Hello,

We run a group of opticians' shops and want our own full-rim prescription glasses for everyday wear, with folding sides. We expect to sell 5,000 pairs a year in one size. Later styles should be able to share the working parts of the hinges.

The size is 50-17 in the ISO 8624 boxing system, each within 0.5 mm. To suit our case the front may be up to 145 mm wide. The sides should measure 115 to 145 mm along their middle. Lenses come ready edged, 50 x 36 mm, on a base 4 curve (about 130 mm radius), with a 120 degree V bevel 0.5 mm high. They should tilt 5 to 10 degrees, lower edge towards the cheeks. With lenses, a pair should weigh under 30 g.

People pull glasses off with one hand. Each side must give outwards by at least 10 degrees, press with no more than 1 N at its end, and come back by itself. It must also take 1.5 N at its end, up, down or outwards. The sides should stay open or shut by themselves, ten times a day for three years, in sweat and skin cream. ISO 12870 applies.

Our opticians fit frames with warm air at 60 to 70 °C, and the ear ends must keep the shape they are given. Worn hinge parts must be replaceable with a small screwdriver and pliers. We want a deep blue that goes right through, cream ends, and no metal showing from the front.

We can pay 40 euros a frame without lenses, tooling included over three years.

The workshop has routers, lathes, presses, plastic moulding, ovens and polishing. It can buy from stampers, die casters, platers, spring makers, metal injection moulders, wire formers and screw suppliers.

Regards,
Purchasing

**Design reasoning**

**What the head and the hand ask of a side**

A side about 130 mm long, bent behind the ear, ends 116 mm behind its pivot. Ten degrees of give is then 20 mm at the ear. The worst load is 1.5 N x 116 mm = 174 N·mm at the hinge. Ten openings a day for three years is about 11,000, so the parts that snap the side open and shut should be hard steel.

**A frame that can be warmed and reshaped**

1. *Acetate sheet for front, sides and tips.* Its colour goes right through and it softens in an optician's warm air. Injection moulding would need a mould for each shape and again for each later style. At 5,000 pairs a year and 40 euros, milling from sheet needs only programs and fixtures.

2. *The front comes from 8 mm sheet, curved hot.* The rims are 4 mm deep on a 131 mm radius. Nose pads swell up to 3.5 mm from the back and hinge lugs, once cut to the mitre, about 3 mm. No place is over 7.5 mm deep, so all of it stays within the sheet. The rim is about 2 mm wide along the bottom, which leaves about 1.5 mm outside the 0.5 mm lens groove. Lenses are edged 0.05 mm over all round, 0.3 mm on the circumference, so the rim holds them in tension.

3. *The mitres set the fit.* The cut faces behind the end pieces tilt the lenses 7 degrees and let the open sides splay 3 degrees.

4. *A steel core in each side.* Acetate alone slowly loses its ear bend. A 1.4 mm stainless 304 wire, bent to a 22 mm radius, is strained 0.7/22 = 3% and keeps the new shape. Its front 30 mm is swaged to a 2.74 x 0.56 mm blade, which cannot turn.

**Where the outward give comes from**

5. *A spring hinge, not a bending side.* A plain hinge would leave the side to bend. An acetate side of 5 x 3.4 mm (modulus about 2 GPa) needs 3 x 2000 x 16.4 x 20 / 116³ = 1.3 N for 20 mm. That is over the 1 N limit, and the core only adds to it.

6. *The mechanism is buried in the side.* Its box is 3.55 mm thick. Mounted on a 3.4 mm side it would make 7 mm; buried, the side is 4.7 mm thick, with 0.55 mm of acetate on the inner face and 0.6 mm on the outer.

7. *One spring does both jobs.* A slider turns on the pivot, and the side can slide along it. The spring pulls the side towards the pivot, so a follower fixed in the side bears on a cam on the front. Closing lifts the side 0.52 mm over the cam's corner, then it snaps home. The cam's side flats lie 8 degrees past square. The folded sides stop at 0.7 and 4.8 degrees, so they are still pressed shut.

8. *Steel takes the outward lever.* Pushed past open, the follower's tongue levers on a steel heel set flush in the mitre, 4.17 mm from the pivot. The acetate butt stands 0.05 mm clear and its outer edge is bevelled, so it is not loaded.

9. *The spring.* It has 0.45 mm wire, 2.25 mm outside diameter, 16 active coils and 13.6 mm free length. At 3.85 N/mm it gives 10 N at 11 mm (open) and 13.9 N at 10 mm (full give). The end of the side then presses with 13.9 x 4.04/116 = 0.48 N, before friction. The wire sees about 980 MPa with the curvature factor, 44% of its 2200 MPa strength. A 1 x 10 mm pin inside the spring keeps it straight and ends the stroke after 1 mm, before the coils close.

10. *The slider's arms are 0.65 x 2.7 mm.* With 1.5 N up or down, half the moment at the box mouth is 1.5 x 113/2 = 85 N·mm an arm, about 440 MPa. Hardened 420 steel carries that. An outward load pulls on them with 174/4.04 = 43 N and bends them only the stiff way, which stresses them far less.

11. *The working parts come out as one insert.* One M1.4 screw through the inner face holds follower, slider, spring and pin in their box. Without it the side draws off the insert.

12. *One set of hinge parts for left and right.* Each is then needed 10,000 times a year, which helps pay for its mould, and later styles can use it too.

**How each piece is made**

- Front: blank cut from sheet, curved hot, milled from both sides, tumbled. Apart from the splayed nose flanks, the walls run straight from front to back, as the cutter does.
- Sides: milled straight, tumbled. Core and box are driven in hot, then both are bent together.
- Tips: milled from cream sheet and drilled; one shape fits both sides.
- Core wire: cut from the coil, swaged flat at one end.
- Front hinge, slider, follower: metal injection moulded in 420, drilled and reamed or tapped, hardened. Walls stay at 0.4 mm or more, apart from the follower's nose, which tapers to 0.3 mm at its tip.
- Spring box: metal injection moulded in 316 round a side core. Unlike 420, it does not turn brittle when welded to the core.
- Spring: coiled from 1.4310 HS wire, preset, and gauged to ±0.02 mm on diameter, because its channel is only 2.32 mm high.
- Bought: CR-39 lenses, ISO 2338 pins, M1.4 optical screws and nuts.

**From bare strip to folded pair**

1. Laser weld each core's blade onto the wedge of its box.
2. Drive core and box into the warm, straight side. Dress the butt and screw hole, then form the ear bend.
3. Cement the tip over the wire's end and polish the joint.
4. Put pin, spring, follower and slider together and grease them.
5. Slide this insert into the box and drive the box screw.
6. Sink the front hinges hot into the end pieces.
7. Snap the lenses into the warmed rims.
8. Draw each slider out about 0.2 mm, mesh the eyes, fit the pivot screw, and tighten the nut only so far that the side still snaps shut.
9. Level the frame, fold it and inspect it.

**Check against the brief**

- Size 50-17: met, 50.2 and 16.9 mm.
- Front width and side length: met, 128.7 mm (145 at most) and 131.5 mm (115 to 145).
- Lens bevel: met, with a 120 degree groove 0.5 mm deep and no depth to spare. The groove is about 36.5 mm high, so lenses must be edged to the traced rim, not to 36.
- Tilt: met, 7 degrees (5 to 10).
- Mass: met with plain 2 mm lenses, about 25 g of 30. Lenses over 6.5 g each would miss it, so strong prescriptions need higher-index lenses.
- Outward give: met as drawn, 14 degrees against 10. A stop pin 0.25 mm too long leaves 10.5, but that is only 0.04 mm of stroke to spare, which moulding spread can use up, so pins over 10.1 mm must be sorted out.
- Force at the end: met, 0.48 N of 1 N, or an estimated 0.54 N with friction. Even near open the spring's 0.36 N beats friction, so the side comes back. This is a light grip, and a spring 10% weak makes it lighter.
- Staying open and shut: met, by the spring and the cam: 10 N x 1 mm = 10 N·mm, against about 3 from the side's weight.
- 1.5 N at the end: the slider carries it; the anchors in the front are to be tested. Loaded up or down, 174 N·mm over a lever of about 2.3 mm puts 75 N on 2.8 mm² of acetate, about 27 MPa if nothing else helps. That is close to what acetate takes, so the 3 x 3.5 mm foot must be enlarged first.
- Three years' use, sweat and ISO 12870: to be tested.
- Warm fitting: met; acetate softens at 60 to 70 °C, and the core, strained 3%, stays bent.
- Repair: met for the insert, pivot screw and nut; missed for the front hinge and the spring box, which wear too. The hinge is sunk hot into the acetate and comes out only with heat; the box is welded to the core. Before release the cam and heel must become a piece screwed to a foot that stays in the acetate, and the foot's hold must be tested. The model doesn't have this yet: it still shows the front hinge as one piece. The screw's place has to be worked out first: the heel is 0.5 mm thick, a screw head is 0.55 mm high, and the follower's tongue bears on the heel where the head would sit. A worn box is changed together with its side, so sides with core and box are stocked as spares, if the buyer agrees.
- Hinge parts for later styles: met, if their sides are as thick at the hinge.
- Colour: met, by blue and cream sheet.
- No metal from the front: met in wear; over 2 mm of acetate covers each anchor. With the sides folded, the box screws show through the lenses. The buyer must say whether that counts; if so, their heads need blue lacquer.
- 40 euros: not costed. Milled sheet, shared hinge parts and standard screws serve it. A complete bought-in spring hinge may still be cheaper. Quotes, milling times and tooling over 15,000 pairs must be added up before release.

Weak spots still open:

- The hardened fork holds only about 0.1 mm against its 0.03 mm of play. The nut draws in a wide fork; a tight one must be eased by hand, or the gap ground after hardening.
- The core's grip is only 0.01 mm. The channel is formed by the hot wire itself, and the blade and ear bend key it in.
- Without a V-shaped disc cutter, the lens groove is cut one flank at a time, which is slow.

design.py (build123d, millimetres) builds the pieces and their assembly, and ends with product, the parts list, where each made piece names the folder of its shop programs. Its other words: bodies: what moves as one, the first standing still; joins: how the copies of a body hold; joints: a tree, each at 0 in the pose drawn; after: joints that move first; holds_by: the pair that keeps a setting, or hand, or load; lifted: off the floor for this move; stops: copies that meet at the end of a range; followers: pushed along until they touch; springs: their two ends; order: each copy with the way it comes from, and how far; show: about six seconds of the product at work; yearly: how many are made in a year; spec: the ratings, loads, sizes and flows of such a product; tolerances: datums, sizes and fits that matter, by piece.

FILE: design.py
"""Left and right are as seen from the front."""
from functools import cache
from itertools import accumulate, pairwise
from math import asin, atan, cos, degrees, exp, hypot, radians, sin, sqrt, tan

from build123d import *


# Front: origin on the face, midway between the lenses; y up, z forward. Outlines are of the right half.
BROW = [(0, 13.1), (8, 14.1), (16, 16.8), (24, 19.1), (34, 20.3), (48, 19.7), (63.8, 16.8)]
CHEEK = [(64.4, 9.9), (61.6, 6.3), (59.9, -1), (57, -10.2), (52, -16.2), (43, -19), (32, -19.8), (21, -17.9), (12, -11.3), (6.5, -1), (4.1, 4.1), (0, 6.1)]
EYE = [(9, 4), (11, 10.5), (19, 15.4), (32, 17.7), (46, 17.2), (55, 13.6), (58, 5), (56.2, -6), (51.5, -14.1), (43, -16.9), (32, -17.6), (21, -15.6), (12, -7.6)]
CORNER_ROUND, RIM_ROUND, EYE_ROUND = 1.5, 0.7, 0.4
BASE_CURVE, CURVE_X = 131, 15  # each rim lies on a base 4 sphere centred this far out
RIM_DEPTH = 4
LENS_THICK = 2  # even, where a prescription lens thickens to its edge or middle
BEVEL_ANGLE, BEVEL_DEPTH = 120, 0.5  # standard V bevel of a spectacle lens
LENS_GRIP = 0.05  # each lens is edged this much over its traced rim, 0.3 on the circumference, so that the rim holds it in tension
NOSE_PAD = (9, 0.5, 7, 7, 3.5)  # swelling on the back: x, y, its reach in x and y, height
PAD_SPLAY, PAD_FROM = 26, 3  # from this depth on the nose opening widens, so that the pads lie flat on the nose's flanks
PAD_WAYS = [(0.4, 0.1), (1, 0), (0.9, 0.3), (0, 0.7)]  # the ways in which the last four points of the cheek move with it
LUG = (58, 12.5, 9, 8, 3.3)  # swelling behind the end piece

# Hinge: origin on the pivot; x along the temple, y along the pivot, z toward the temple's inner face
PIVOT, MITRE = (58.9, 12.7, -15.7), 1.5  # place in the front, and distance behind the end piece
TEMPLE_DROP = 5.5
LENS_TILT, LET_BACK = 7, 3  # the mitres tilt the lenses and splay the open temples
PLAY, PIVOT_PLAY, BUTT_GAP, END_ROOM = 0.03, 0.02, 0.05, 0.2  # at sliding faces, on the pivot's diameter, at the mitre, behind the slider
THREAD, PITCH, SLOT, SLOT_DEEP = 1.4, 0.3, 0.3, 0.35  # M1.4 x 0.3 optical screws
SCREW_X, SCREW_HEAD, SCREW_DOME, HEAD_HOLE = 17.2, 2.1, 0.2, 2.2
SCREW_LONG, HOLE, HEAD_HIGH = 2.5, 1.5, 0.55
PIVOT_LONG, PIVOT_SHANK, PIVOT_HEAD, NUT_FLATS, NUT_HIGH = 5.2, 3.7, 2.2, 2.2, 1
CAM, CAM_ROUND, CAM_WIDE = 1.5, 0.5, 2.3
CAM_PAST = 8  # the side flat lies past square, so the springs press the temples shut
ANCHOR_X, ANCHOR_WIDE, ANCHOR = -0.5, 3.5, [(0.7, 0.8), (0.7, 1.5), (1.5, 1.9), (1.5, 2.4)]  # waist and foot as half width and depth
HEEL, HEEL_THICK, INSIDE_ROUND = 4.4, 0.5, 0.2
SPRING_D, SPRING_WIRE, SPRING_COILS, SPRING_FITTED, SPRING_FREE = 2.25, 0.45, 16, 10.9, 13.6  # 10 to 14 N
SPRING_BAND = 0.02  # either way on the spring's diameter, so that it stays free between roof, strip and arms
PIN_D, PIN_LONG, TRAVEL = 1, 10, 1  # the pin in the spring keeps it straight and ends the slider's stroke
ARM_START, CROSSBAR, KNUCKLE_R, KNUCKLE_WIDE = 0.5, 0.8, 1.3, 4
BOX_START, MOUTH, BOX_END, BOX_WALL, CAVITY_WIDE, CAVITY_HIGH = -1, 2.7, 19.5, 0.4, 3.7, 2.75
NOSE_TOP, NOSE_LAND, TONGUE_TOP, SPRING_X, STRIP, FOLLOWER_END = 1.25, 0.3, -2.6, 4, 0.4, 18.7
CORE_D, BLADE_LONG, CORE_LAP, CORE_GRIP = 1.4, 30, 3, 0.01  # the channel is formed by the hot core itself, and shrinks onto it as the acetate cools
CORE_IN_TIP, TIP_HOLE, TIP_HOLE_DEEP = 3.5, 1.5, 4

# Temple, in the hinge's axes. It is drawn flat; the optician bows it warm to the wearer's head
STRAIGHT, BEND_RADIUS, BEND, TAIL = 78.5, 22, 51, 23
# Share of the length, height, shoulder, and its fullness, which falls as the faces rise to a keel behind the ear
SECTIONS = [(0, 6.8, 0.8, 1), (0.2, 6.1, 0.8, 1), (0.4, 5, 1.2, 1), (0.65, 3.9, 1.7, 0.9), (0.8, 4, 1.8, 0.7), (1, 5.9, 2.6, 0.5)]
TIP = [(1.5, 6.3, 3.3, 0.5), (3, 6.7, 3.2, 0.6), (4.5, 7.1, 3, 0.7), (6, 7.4, 2.7, 0.8), (7.5, 7.4, 2.3, 0.9), (8.5, 6.5, 1.8, 1), (9, 5, 1.1, 1)]  # along, height, thickness, fullness
INNER_Z, BUTT_THICK, TAIL_THICK, SKIN = -0.5, 4.7, 3.4, 0.55
FOLD_LEFT, FOLD_RIGHT, OPEN = -4.8, -0.7, 90  # from the mitre: the left temple lies on the rim, the right one on the left

BUTT = BUTT_GAP - MITRE
CORE_Z = INNER_Z - TAIL_THICK / 2
BLADE_WIDE, BLADE_THICK, BLADE_RUN_OUT = 1.96 * CORE_D, 0.4 * CORE_D, 1.2 * CORE_D
OUTER_SLOPE = (BUTT_THICK - TAIL_THICK) / (STRAIGHT - BOX_END + BEND_RADIUS * sin(radians(BEND)) + TAIL * cos(radians(BEND)))
BOX_TOP = INNER_Z - SKIN
ROOF = BOX_TOP - BOX_WALL
FLOOR = ROOF - CAVITY_HIGH
BOX_BOTTOM = FLOOR - BOX_WALL
BOX_WIDE = CAVITY_WIDE + 2 * BOX_WALL
INSERT_BOTTOM = FLOOR + PLAY
INSERT_WIDE = CAVITY_WIDE - 2 * PLAY
STRIP_TOP = INSERT_BOTTOM + STRIP
SPRING_Z = (ROOF + STRIP_TOP) / 2
SLIDER_GAP = CAM_WIDE + PLAY
CROSSBAR_X = SPRING_X + PIN_LONG + TRAVEL
BLOCK_X = CROSSBAR_X + CROSSBAR + END_ROOM
FLEX = degrees(asin(MITRE / hypot(INSERT_BOTTOM, MITRE - TRAVEL)) + atan((MITRE - TRAVEL) / INSERT_BOTTOM))  # outward flex that uses up the stroke
BOTH = LEFT, RIGHT = -1, 1
FOLD = {LEFT: FOLD_LEFT, RIGHT: FOLD_RIGHT}
STANDING = (Align.CENTER, Align.CENTER, Align.MIN)
HANGING = (Align.CENTER, Align.CENTER, Align.MAX)


def curve_z(x, y, depth):
    """Height of the right rim's sphere, so deep under the face."""
    return sqrt((BASE_CURVE - depth) ** 2 - (x - CURVE_X) ** 2 - y ** 2) - BASE_CURVE


def hinge_place(side):
    """A hinge's axes in the front, with x along its mitre."""
    return Pos(side * PIVOT[0], *PIVOT[1:]) * Rot(X=-LENS_TILT) * Rot(Z=side * TEMPLE_DROP + (180 if side == RIGHT else 0)) * Rot(Y=LET_BACK)


def front_outline(widen=0):
    """The front's outline, with the nose opening so much wider a side."""
    both_halves = lambda half: [Vector(p) for p in half + [(-x, y) for x, y in half[-2::-1]]]
    cheek = CHEEK[:-len(PAD_WAYS)] + [(x + widen * dx, y + widen * dy) for (x, y), (dx, dy) in zip(CHEEK[-len(PAD_WAYS):], PAD_WAYS)]
    spacing = accumulate(((b - a).length for a, b in pairwise(both_halves(CHEEK))), initial=0)
    with BuildSketch() as outline:
        with BuildLine():
            Spline(both_halves(BROW[::-1]))
            add(Edge.make_spline(both_halves(cheek), parameters=list(spacing)))
            mirror(Line(BROW[-1], CHEEK[0]), Plane.YZ)
        make_face()
        fillet(outline.vertices(), CORNER_ROUND)
    return outline.face()


@cache
def eye_edge():
    return Edge.make_spline([Vector(p) for p in EYE], periodic=True)


def bevel_ring(out, rise, count=48):
    """Points round the right eye, set outward from its edge, and above the crest of the lens bevel."""
    points = []
    for i in range(count):
        at, normal = eye_edge() @ (i / count), Vector(0, 0, 1).cross(eye_edge() % (i / count))
        crest = at + normal * BEVEL_DEPTH
        points.append(at + normal * out + Vector(0, 0, curve_z(crest.X, crest.Y, RIM_DEPTH / 2) + rise))
    return points


def bevel_plug(over):
    """A plug through the right eye, with the lens's V bevel round it."""
    flank = 2 * BEVEL_DEPTH * tan(radians(BEVEL_ANGLE / 2))
    rings = [bevel_ring(over - BEVEL_DEPTH, flank), bevel_ring(over + BEVEL_DEPTH, 0), bevel_ring(over - BEVEL_DEPTH, -flank)]
    ends = [[Vector(p.X, p.Y, z) for p in rings[0]] for z in (RIM_DEPTH, PIVOT[2])]
    edges = [Edge.make_spline(ring, periodic=True, parameters=list(range(len(ring) + 1))) for ring in (ends[0], *rings, ends[1])]
    return Solid.make_loft([Wire(edge) for edge in edges], ruled=True)


def back_z(x, y):
    """Height of the front's back, which swells into nose pads and hinge lugs."""
    swell = sum(high * exp(-((side * x - at_x) / wide) ** 2 - ((y - at_y) / long) ** 2) for at_x, at_y, wide, long, high in (NOSE_PAD, LUG) for side in BOTH)
    return curve_z(max(abs(x), CURVE_X), y, RIM_DEPTH) - swell


@cache
def front_body():
    """Rims, bridge, end pieces and nose pads between the curved face and the back, with rounded edges and lens grooves."""
    with BuildPart() as face_curve:
        with BuildSketch(Plane.XY.offset(-BASE_CURVE)):
            SlotCenterToCenter(2 * CURVE_X, 2 * BASE_CURVE)
            split(bisect_by=Plane.XZ, keep=Keep.BOTTOM)
        revolve(axis=Axis((0, 0, -BASE_CURVE), (1, 0, 0)), revolution_arc=180)
    back = Face.make_surface_from_array_of_points([[(x, y, back_z(x, y)) for x in range(-68, 69, 2)] for y in range(-22, 23, 2)], tol=0.005)
    eye = Face(Wire(eye_edge()))
    with BuildPart() as front:
        for past in range(-4, 17):  # depths beyond the start of the pads
            with BuildSketch(Plane.XY.offset(-PAD_FROM - past)):
                add(front_outline(tan(radians(PAD_SPLAY)) * (past + hypot(past, 0.5)) / 2))
        loft()
        extrude([eye, eye.mirror(Plane.YZ)], amount=2 * PIVOT[2], both=True, mode=Mode.SUBTRACT)
        add(Solid.extrude(back, (0, 0, -2 * PIVOT[2])), mode=Mode.INTERSECT)
        add(face_curve.part, mode=Mode.INTERSECT)
        walls = front.faces().filter_by(lambda face: abs(face.normal_at().Z) < 0.6)
        skin_edges = (front.faces() - walls).edges()
        edges = [edge for edge in walls.edges() if edge in skin_edges]
        round_eyes = [edge for edge in edges if eye.is_inside((abs((edge @ 0.5).X), (edge @ 0.5).Y), 0.1)]
        fillet([edge for edge in edges if edge not in round_eyes], RIM_ROUND)
        fillet(round_eyes, EYE_ROUND)
        groove = bevel_plug(0)
        add([groove, groove.mirror(Plane.YZ)], mode=Mode.SUBTRACT)
    return front.part


def make_front():
    with BuildPart() as front:
        add(front_body())
        for side in BOTH:
            split(bisect_by=Plane(hinge_place(side)).offset(MITRE))
        add([hinge_place(side) * make_front_hinge() for side in BOTH], mode=Mode.SUBTRACT)  # seats of the sunk anchors
    return front.part


@cache
def make_lens_right():
    with BuildPart() as lens:
        with Locations(Pos(CURVE_X, 0, -BASE_CURVE) * Rot(X=90, Z=-90)):
            Sphere(BASE_CURVE - (RIM_DEPTH - LENS_THICK) / 2)
            Sphere(BASE_CURVE - (RIM_DEPTH + LENS_THICK) / 2, mode=Mode.SUBTRACT)
        add(bevel_plug(LENS_GRIP), mode=Mode.INTERSECT)
    return lens.part


def make_lens_left():
    return mirror(make_lens_right(), Plane.YZ)


@cache
def make_front_hinge():
    """A cam with an end flat and side flats, on a waisted anchor. The heel lies flush in the mitre and is the fulcrum of the outward flex."""
    flat = lambda z: (CAM - z * sin(radians(CAM_PAST))) / cos(radians(CAM_PAST))
    cam = [(side * flat(z), z) for side, z in ((-1, MITRE), (-1, -CAM), (1, -CAM), (1, MITRE))]
    anchor = [(ANCHOR_X + side * x, MITRE + depth) for side in (1, -1) for x, depth in ANCHOR[::side]]
    with BuildPart() as hinge:
        with BuildSketch(Plane.XZ) as profile:
            Polygon(*cam, (flat(MITRE), MITRE + HEEL_THICK), *anchor, (-HEEL, MITRE + HEEL_THICK), (-HEEL, MITRE), align=None)
            fillet(profile.vertices().group_by(Axis.Y)[0], CAM_ROUND)
            fillet([corner for corner in profile.vertices() if corner.Y > MITRE and abs(corner.X - ANCHOR_X) < ANCHOR[0][0] + PLAY], INSIDE_ROUND)
            Circle(HOLE / 2, mode=Mode.SUBTRACT)
        extrude(amount=ANCHOR_WIDE / 2, both=True)
        with Locations(*[(0, side * (CAM_WIDE + ANCHOR_WIDE) / 2, MITRE) for side in BOTH]):
            Box(4 * CAM, ANCHOR_WIDE, 4 * CAM, align=HANGING, mode=Mode.SUBTRACT)
    return hinge.part


def make_slider():
    """Two eyed arms as high as the box, and a crossbar that seats the spring. Both eyes are plain, so the pivot screw and its nut draw them onto the cam."""
    top, end, neck = ROOF - PLAY, CROSSBAR_X + CROSSBAR, MOUTH - INSIDE_ROUND - END_ROOM
    with BuildPart() as slider:
        with BuildSketch(Plane.XZ) as side:
            Polygon((-KNUCKLE_R * 0.8, -KNUCKLE_R / 2), (ARM_START, INSERT_BOTTOM), (end, INSERT_BOTTOM), (end, top), (neck, top), (KNUCKLE_R * 0.8, KNUCKLE_R / 2), align=None)
            fillet(side.vertices().sort_by_distance((neck, top))[0], 2 * INSIDE_ROUND)
        extrude(amount=INSERT_WIDE / 2, both=True)
        Cylinder(KNUCKLE_R, KNUCKLE_WIDE, rotation=(90, 0, 0))
        Cylinder(HOLE / 2, KNUCKLE_WIDE, rotation=(90, 0, 0), mode=Mode.SUBTRACT)
        with BuildSketch():
            RectangleRounded(2 * CROSSBAR_X, SLIDER_GAP, INSIDE_ROUND)
        extrude(amount=BUTT_THICK, both=True, mode=Mode.SUBTRACT)
        with Locations((end, 0, STRIP_TOP + PLAY)):  # the follower's strip passes under the crossbar
            Box(2 * CROSSBAR_X, SLIDER_GAP, BUTT_THICK, align=HANGING, mode=Mode.SUBTRACT)
    return slider.part


def make_follower():
    """It lies between the slider's arms. Its nose rides on the cam, its tongue levers on the heel, and the box screw clamps the block at its end."""
    with BuildPart() as follower:
        with BuildSketch(Plane.XZ) as side:
            Polygon((-MITRE, INSERT_BOTTOM), (BLOCK_X, INSERT_BOTTOM), (BLOCK_X, STRIP_TOP), (SPRING_X, STRIP_TOP), (SPRING_X, ROOF), (MOUTH, ROOF), (MOUTH, 0),
                    (CAM + NOSE_LAND, NOSE_TOP), (CAM, NOSE_TOP), (CAM, TONGUE_TOP), (-MITRE, TONGUE_TOP), align=None)
            fillet(side.vertices().sort_by_distance((CAM, TONGUE_TOP))[0], INSIDE_ROUND)
        extrude(amount=SLIDER_GAP / 2 - PLAY, both=True)
        with Locations(((BLOCK_X + FOLLOWER_END) / 2, 0, ROOF)):
            Box(FOLLOWER_END - BLOCK_X, INSERT_WIDE, ROOF - INSERT_BOTTOM, align=HANGING)
        with Locations((SCREW_X, 0)):
            Hole(THREAD / 2)
    return follower.part


def make_spring():
    with BuildPart() as spring:
        Cylinder(SPRING_D / 2, SPRING_FITTED, align=STANDING)
        Hole(SPRING_D / 2 - SPRING_WIRE)
    return spring.part


def make_stop_pin():
    with BuildPart() as pin:
        Cylinder(PIN_D / 2, PIN_LONG, align=STANDING)
        chamfer(pin.edges().filter_by(GeomType.CIRCLE), PIN_D / 10)
    return pin.part


def box_shell(start):
    """The spring box's outside, with the wedge on which the core's blade lies and which opens the way into the acetate."""
    seat, end = CORE_Z - BLADE_THICK / 2, BOX_END + CORE_LAP
    with BuildPart() as shell:
        with BuildSketch(Plane.XZ):
            Polygon((start, BOX_BOTTOM), (BOX_END, BOX_BOTTOM), (end, seat - BOX_WALL), (end, seat), (BOX_END, seat), (BOX_END, BOX_TOP), (start, BOX_TOP), align=None)
        extrude(amount=BOX_WIDE / 2, both=True)
        fillet(shell.edges().filter_by(Axis.X).group_by(SortBy.LENGTH)[-1], BOX_WALL)
    return shell.part


def rebate():
    """Room at the butt for the eyes, the pivot screw and its nut."""
    with BuildPart() as room:
        with Locations((0, 0, ROOF)):
            Box(2 * MOUTH, 2 * BUTT_THICK, BUTT_THICK, align=STANDING)
    return room.part


def make_spring_box():
    """A closed sleeve in the temple. With the box screw out, follower, slider and spring draw out of its mouth as one insert."""
    with BuildPart() as box:
        add(box_shell(BOX_START))
        with BuildSketch(Plane.YZ.offset(BOX_START)):
            with Locations((0, (ROOF + FLOOR) / 2)):
                Rectangle(CAVITY_WIDE, CAVITY_HIGH)
        extrude(amount=FOLLOWER_END + END_ROOM - BOX_START, mode=Mode.SUBTRACT)
        add(rebate(), mode=Mode.SUBTRACT)
        with Locations((SCREW_X, 0, BOX_TOP)):
            Hole(HOLE / 2, BOX_WALL)
    return box.part


def temple_path(start=BUTT, past=0):
    """The temple's middle line: straight, then bent down behind the ear."""
    with BuildLine() as path:
        straight = Line((start, 0, CORE_Z), (STRAIGHT, 0, CORE_Z))
        bend = JernArc(straight @ 1, (1, 0, 0), BEND_RADIUS, -BEND)
        Line(bend @ 1, bend @ 1 + (bend % 1) * (TAIL + past))
    return path.wire()


def across(path, share):
    """The plane across a path, with x along the temple's height and y toward its inner face."""
    return Plane(path @ share, x_dir=Vector(0, 0, 1).cross(path % share), z_dir=path % share)


def crown(height, depth, shoulder, full):
    """One side of a temple's section: a flat between two round shoulders."""
    edge, flat = height / 2, height / 2 - shoulder
    return [Edge.make_bezier((edge, 0), (edge, full * depth), (flat, depth)), Edge.make_line((flat, depth), (-flat, depth)),
            Edge.make_bezier((-flat, depth), (-edge, full * depth), (-edge, 0))]


def temple_body(path, swell=0, sheet=BUTT_THICK, count=20):
    """A temple's outside along its middle line. Before the core swells it, it is thinner, and no thicker than its sheet."""
    sections = []
    for share in [i / count for i in range(count + 1)]:
        a, b = next((a, b) for a, b in pairwise(SECTIONS) if share <= b[0])
        height, *shoulder = (p + (q - p) * (share - a[0]) / (b[0] - a[0]) for p, q in zip(a[1:], b[1:]))
        thick = min(BUTT_THICK - swell - OUTER_SLOPE * ((path @ share).X - BOX_END), sheet)
        sections.append(across(path, share) * Wire(crown(height, TAIL_THICK / 2, *shoulder) + crown(height, TAIL_THICK / 2 - thick, *shoulder)))
    return Solid.make_loft(sections)


def core(path, less=0):
    """A flat blade that grips the acetate, and a round tail along the path, which keeps the ear bend."""
    with BuildPart() as wire:
        with BuildSketch(Plane.YZ.offset(BOX_END)):
            with Locations((0, CORE_Z)):
                Rectangle(BLADE_WIDE - less, BLADE_THICK - less)
        blade = extrude(amount=BLADE_LONG)
        with BuildSketch(across(path, 0)) as tail:
            Circle((CORE_D - less) / 2)
        sweep(path=path)
        loft([blade.faces().sort_by(Axis.X)[-1], tail.sketch.face()])
    return wire.part


CORE_PATH = temple_path(BOX_END + BLADE_LONG + BLADE_RUN_OUT, CORE_IN_TIP)


def make_core_wire():
    return core(CORE_PATH)


@cache
def make_temple_left():
    """One strip of acetate, with core and box shot into it hot."""
    with BuildPart() as temple:
        add(temple_body(temple_path()))
        split(bisect_by=Plane(Pos(BUTT, 0, INSERT_BOTTOM) * Rot(Y=90 - FLEX)))  # the butt clears the mitre as it flexes
        add([box_shell(-2 * MITRE), core(CORE_PATH, CORE_GRIP), rebate()], mode=Mode.SUBTRACT)
        with Locations((SCREW_X, 0, INNER_Z)):
            Hole(HEAD_HOLE / 2, SKIN + BOX_WALL)
    return temple.part


def make_temple_right():
    return mirror(make_temple_left(), Plane.XZ)


def make_tip():
    """A block of horn-coloured acetate, along x. It carries on the temple's keel, which runs out into a flat, square end."""
    _, root, shoulder, keel = SECTIONS[-1]
    with BuildPart() as tip:
        for along, height, thick, full in [(0, root, TAIL_THICK, keel)] + TIP:
            with BuildSketch(Plane.YZ.offset(along)):
                with BuildLine():
                    for way in (1, -1):
                        add(crown(height, way * thick / 2, shoulder * height / root, full))
                make_face()
        loft()
        with Locations(Plane.ZY):
            Hole(TIP_HOLE / 2, TIP_HOLE_DEEP)
    return tip.part


def make_box_screw():
    """Its head passes through the acetate and seats on the box."""
    with BuildPart() as screw:
        with BuildSketch(Plane.XZ):
            with BuildLine():
                rim = (SCREW_HEAD / 2, HEAD_HIGH - SCREW_DOME / 2)
                side = Polyline((0, rim[1] + SCREW_DOME), (0, -SCREW_LONG), (THREAD / 2, -SCREW_LONG), (THREAD / 2, 0), (rim[0], 0), rim)
                TangentArc(side @ 0, rim, tangent=(1, 0))
            make_face()
        revolve()
        with Locations((0, 0, rim[1] + SCREW_DOME)):
            Box(2 * SCREW_HEAD, SLOT, SLOT_DEEP, align=HANGING, mode=Mode.SUBTRACT)
    return screw.part


def make_pivot_screw():
    """A plain shank is the journal; it ends inside the far eye."""
    with BuildPart() as screw:
        Cylinder(THREAD / 2, PIVOT_LONG, align=HANGING)
        Cylinder((HOLE - PIVOT_PLAY) / 2, PIVOT_SHANK, align=HANGING)
        Cylinder(PIVOT_HEAD / 2, HEAD_HIGH, align=STANDING)
        with Locations((0, 0, HEAD_HIGH)):
            Box(2 * PIVOT_HEAD, SLOT, SLOT_DEEP, align=HANGING, mode=Mode.SUBTRACT)
    return screw.part


def make_pivot_nut():
    with BuildPart() as nut:
        with BuildSketch():
            RegularPolygon(NUT_FLATS / 2, 6, major_radius=False)
            Circle(THREAD / 2, mode=Mode.SUBTRACT)
        extrude(amount=NUT_HIGH)
    return nut.part


CAM_CENTRE = ((CAM - CAM_ROUND) * tan(radians(45 + CAM_PAST / 2)), CAM - CAM_ROUND)

LIFT = {side: CAM_CENTRE[0] * cos(radians(fold)) + CAM_CENTRE[1] * sin(radians(fold)) + CAM_ROUND - CAM for side, fold in FOLD.items()}

TABLE = hinge_place(RIGHT) * Rot(Y=FOLD_RIGHT) * Pos(BOX_END + LIFT[RIGHT], 0, INNER_Z - BUTT_THICK) * Rot(Y=-degrees(atan(OUTER_SLOPE)))
POSE = Pos(PIVOT[0] - BOX_END, PIVOT[1]) * Rot(Z=180 + TEMPLE_DROP) * TABLE.inverse()
HINGE = {side: POSE * hinge_place(side) for side in BOTH}
SLIDER = {side: HINGE[side] * Rot(Y=FOLD[side]) for side in BOTH}
TEMPLE = {side: SLIDER[side] * Pos(LIFT[side]) for side in BOTH}
SEAM = temple_path() @ 1
TIP_PLACE = {side: TEMPLE[side] * Pos(SEAM.X, -side * SEAM.Y, CORE_Z) * Rot(Z=side * BEND) for side in BOTH}
CORE_PLACE = {LEFT: TEMPLE[LEFT], RIGHT: TEMPLE[RIGHT] * Pos(Z=2 * CORE_Z) * Rot(X=180)}
SPRING_PLACE = {side: TEMPLE[side] * Pos(SPRING_X, 0, SPRING_Z) * Rot(Y=90) for side in BOTH}
PIVOT_PLACE = {side: SLIDER[side] * Rot(X=side * 90) * Pos(Z=KNUCKLE_WIDE / 2) for side in BOTH}

if __name__ == "__main__":
    hinge, slider, box, follower, spring, pin = make_front_hinge(), make_slider(), make_spring_box(), make_follower(), make_spring(), make_stop_pin()
    wire, tip, box_screw, pivot_screw, nut = make_core_wire(), make_tip(), make_box_screw(), make_pivot_screw(), make_pivot_nut()
    assembly = Compound(children=[
        POSE * make_front(),  # Front-1
        POSE * make_lens_left(),  # Lens left-1
        POSE * make_lens_right(),  # Lens right-1
        TEMPLE[LEFT] * make_temple_left(),  # Temple left-1
        TEMPLE[RIGHT] * make_temple_right(),  # Temple right-1
        *[TIP_PLACE[side] * tip for side in BOTH],  # Tip
        *[CORE_PLACE[side] * wire for side in BOTH],  # Core wire
        *[HINGE[side] * hinge for side in BOTH],  # Front hinge
        *[SLIDER[side] * slider for side in BOTH],  # Slider
        *[TEMPLE[side] * box for side in BOTH],  # Spring box
        *[TEMPLE[side] * follower for side in BOTH],  # Follower
        *[SPRING_PLACE[side] * spring for side in BOTH],  # Spring
        *[SPRING_PLACE[side] * pin for side in BOTH],  # Stop pin
        *[TEMPLE[side] * Pos(SCREW_X, 0, BOX_TOP) * box_screw for side in BOTH],  # Box screw
        *[PIVOT_PLACE[side] * pivot_screw for side in BOTH],  # Pivot screw
        *[PIVOT_PLACE[side] * Pos(Z=-KNUCKLE_WIDE - NUT_HIGH) * nut for side in BOTH],  # Pivot nut
    ])


def point(place, x=0, y=0, z=0):
    return list((place * Pos(x, y, z)).position)


def way(place, x=0, y=0, z=0):
    return list((place * Pos(x, y, z)).position - place.position)


def made(folder, material, finish, **more):
    return {"folder": folder, "material": material, "finish": finish, **more}


def thread(male, start, end):
    return [{"male": male, "d": THREAD, "pitch": PITCH, "from": start, "to": end}]


def fastener(name, grams, male, start, end):
    return {"bought": name, "finish": "stainless steel", "material": "stainless steel 304", "grams": grams, "threads": thread(male, [0, 0, start], [0, 0, end])}


def side_steps(side, name, n):
    """The temple is cored, tipped and polished first; then the insert, put together and greased on the bench, goes into its box."""
    inward, outward, ahead = way(TEMPLE[side], z=1), way(TEMPLE[side], z=-1), way(TEMPLE[side], x=-1)
    core_steps = [{"put": [f"Spring box-{n}"]}, {"put": [f"Core wire-{n}"], "from": inward, "travel": 8}]
    insert_steps = [{"put": [f"Stop pin-{n}"]}, {"put": [f"Spring-{n}"], "from": ahead, "travel": 15},
                    {"put": [f"Follower-{n}"], "from": outward, "travel": 8}, {"put": [f"Slider-{n}"], "from": inward, "travel": 8}]
    return [{"put": [f"Temple {name}-1"]},
            {"group": f"{name} core", "steps": core_steps}, {"put": [f"@{name} core"], "from": ahead, "travel": 130},
            {"put": [f"Tip-{n}"], "from": way(TIP_PLACE[side], x=1), "travel": 10},
            {"group": f"{name} insert", "steps": insert_steps}, {"put": [f"@{name} insert"], "from": ahead, "travel": 25},
            {"put": [f"Box screw-{n}"], "from": inward, "travel": 8}]


SIDES = [(LEFT, "left", 1), (RIGHT, "right", 2)]
BLUE, HORN = "#174c8c plastic", "#d6cb9a plastic"
product = {
    "name": "Acetate spectacles with spring hinges",
    "yearly": 5000,
    "pieces": {
        "Front": made("front", "acetate", BLUE, set=True),
        **{f"Lens {name}": {"bought": f"CR-39 spectacle lens, base 4, edged 50 x 36 with V bevel, {name}", "finish": "clear", "material": "CR-39 plastic", "grams": 4} for _, name, _ in SIDES},
        **{f"Temple {name}": made(f"temple_{name}", "acetate", BLUE, set=True) for _, name, _ in SIDES},
        "Tip": made("tip", "acetate", HORN),
        "Core wire": made("core_wire", "stainless steel 304", "stainless steel", set=True),
        "Front hinge": made("front_hinge", "stainless steel 420", "stainless steel"),
        "Slider": made("slider", "stainless steel 420", "stainless steel"),
        "Spring box": made("spring_box", "stainless steel 316", "stainless steel"),
        "Follower": made("follower", "stainless steel 420", "stainless steel", threads=thread(False, [SCREW_X, 0, ROOF], [SCREW_X, 0, INSERT_BOTTOM])),
        "Spring": made("spring", "stainless spring steel 301", "stainless steel"),
        "Stop pin": {"bought": "ISO2338 1x10", "finish": "stainless steel", "material": "stainless steel 303"},
        "Box screw": fastener("slotted raised cheese head optical screw M1.4 x 2.5, with locking patch", 0.04, True, 0, -SCREW_LONG),
        "Pivot screw": fastener("slotted optical hinge screw M1.4 x 5.2, with plain shank and locking patch", 0.08, True, -PIVOT_SHANK, -PIVOT_LONG),
        "Pivot nut": fastener("optical hexagon nut M1.4", 0.02, False, 0, NUT_HIGH),
    },
    "bodies": {
        "frame": ["Front-1", "Lens left-1", "Lens right-1", "Front hinge-1", "Front hinge-2"],
        **{f"{name} slider": [f"Slider-{n}", f"Pivot screw-{n}", f"Pivot nut-{n}"] for _, name, n in SIDES},
        **{f"{name} temple": [f"Temple {name}-1"] + [f"{piece}-{n}" for piece in ("Tip", "Core wire", "Spring box", "Follower", "Spring", "Stop pin", "Box screw")] for _, name, n in SIDES},
    },
    "joins": [join for _, name, n in SIDES for join in (
        [f"Lens {name}-1", "Front-1", "snap"],
        ["Front-1", f"Front hinge-{n}", "stake"],  # the anchor is sunk hot and the acetate closes round its waist
        [f"Core wire-{n}", f"Spring box-{n}", "weld"],  # laser welded along the lap
        [f"Core wire-{n}", f"Temple {name}-1", "press"],  # shot in hot while both are straight; the acetate shrinks onto core and box
        [f"Tip-{n}", f"Temple {name}-1", "glue"])],  # acetate cement; the wire's end is only a dowel
    "joints": [joint for side, name, n in SIDES for joint in (
        {"name": f"{name} fold", "type": "hinge", "on": "frame", "moves": f"{name} slider", "at": point(HINGE[side]), "axis": way(HINGE[side], y=1),
         "range": [0, OPEN + FLEX - FOLD[side]], "holds_by": [f"Follower-{n}", f"Front hinge-{n}"], "lifted": True,
         **({"after": {"right fold": OPEN - FOLD_RIGHT}} if side == LEFT else {})},
        {"name": f"{name} draw", "type": "slide", "on": f"{name} slider", "moves": f"{name} temple", "at": point(SPRING_PLACE[side]), "axis": way(TEMPLE[side], x=1),
         "range": [-LIFT[side], TRAVEL - LIFT[side]]})],
    # The spring pulls the temple toward the pivot: the follower bears on the cam with its nose, and past square on the heel with its tongue.
    "followers": [{"joint": f"{name} draw", "between": [f"Follower-{n}", f"Front hinge-{n}"], "toward": -1} for _, name, n in SIDES],
    "stops": [{"joint": "left fold", "at": 0, "between": ["Temple left-1", "Front-1"]},
              {"joint": "right fold", "at": 0, "between": ["Temple right-1", "Temple left-1"]},
              *[{"joint": f"{name} draw", "at": TRAVEL - LIFT[side], "between": [f"Slider-{n}", f"Stop pin-{n}"]} for side, name, n in SIDES]],
    "springs": [{"copy": f"Spring-{n}", "from": [f"{name} temple", point(SPRING_PLACE[side])], "to": [f"{name} slider", point(SLIDER[side], CROSSBAR_X, 0, SPRING_Z)]} for side, name, n in SIDES],
    "order": [
        {"put": ["Front-1"]},
        *[{"put": [f"Front hinge-{n}"], "from": way(HINGE[side], z=-1), "travel": 8} for side, _, n in SIDES],
        {"put": ["Lens left-1", "Lens right-1"], "from": way(POSE, z=1), "travel": 12},
        *[step for side, name, n in SIDES for step in (
            {"group": f"{name} side", "steps": side_steps(side, name, n)},
            {"put": [f"@{name} side"], "from": way(TEMPLE[side], z=-1), "travel": 15},
            {"put": [f"Pivot screw-{n}"], "from": way(PIVOT_PLACE[side], z=1), "travel": 10},
            {"put": [f"Pivot nut-{n}"], "from": way(PIVOT_PLACE[side], z=-1), "travel": 10})],
    ],
    "show": [
        {"move": {"right fold": OPEN - FOLD_RIGHT}, "seconds": 1.2},
        {"move": {"left fold": OPEN - FOLD_LEFT}, "seconds": 1.2},
        {"move": {f"{name} fold": OPEN + FLEX - FOLD[side] for side, name, _ in SIDES}, "seconds": 0.8},
        {"move": {f"{name} fold": OPEN - FOLD[side] for side, name, _ in SIDES}, "seconds": 0.6},
        {"move": {"left fold": 0}, "seconds": 1.1},
        {"move": {"right fold": 0}, "seconds": 1.1},
    ],
    "tolerances": {"Spring": {"features": [{"at": [SPRING_D / 2, 0, SPRING_FITTED / 2], "size": [-SPRING_BAND, SPRING_BAND]}]}},
    "spec": {"size": [2 * CHEEK[0][0], None, None], "grams": 25, "loads": [{"joint": f"{name} fold", "newtons": 1.5} for _, name, _ in SIDES]},
}
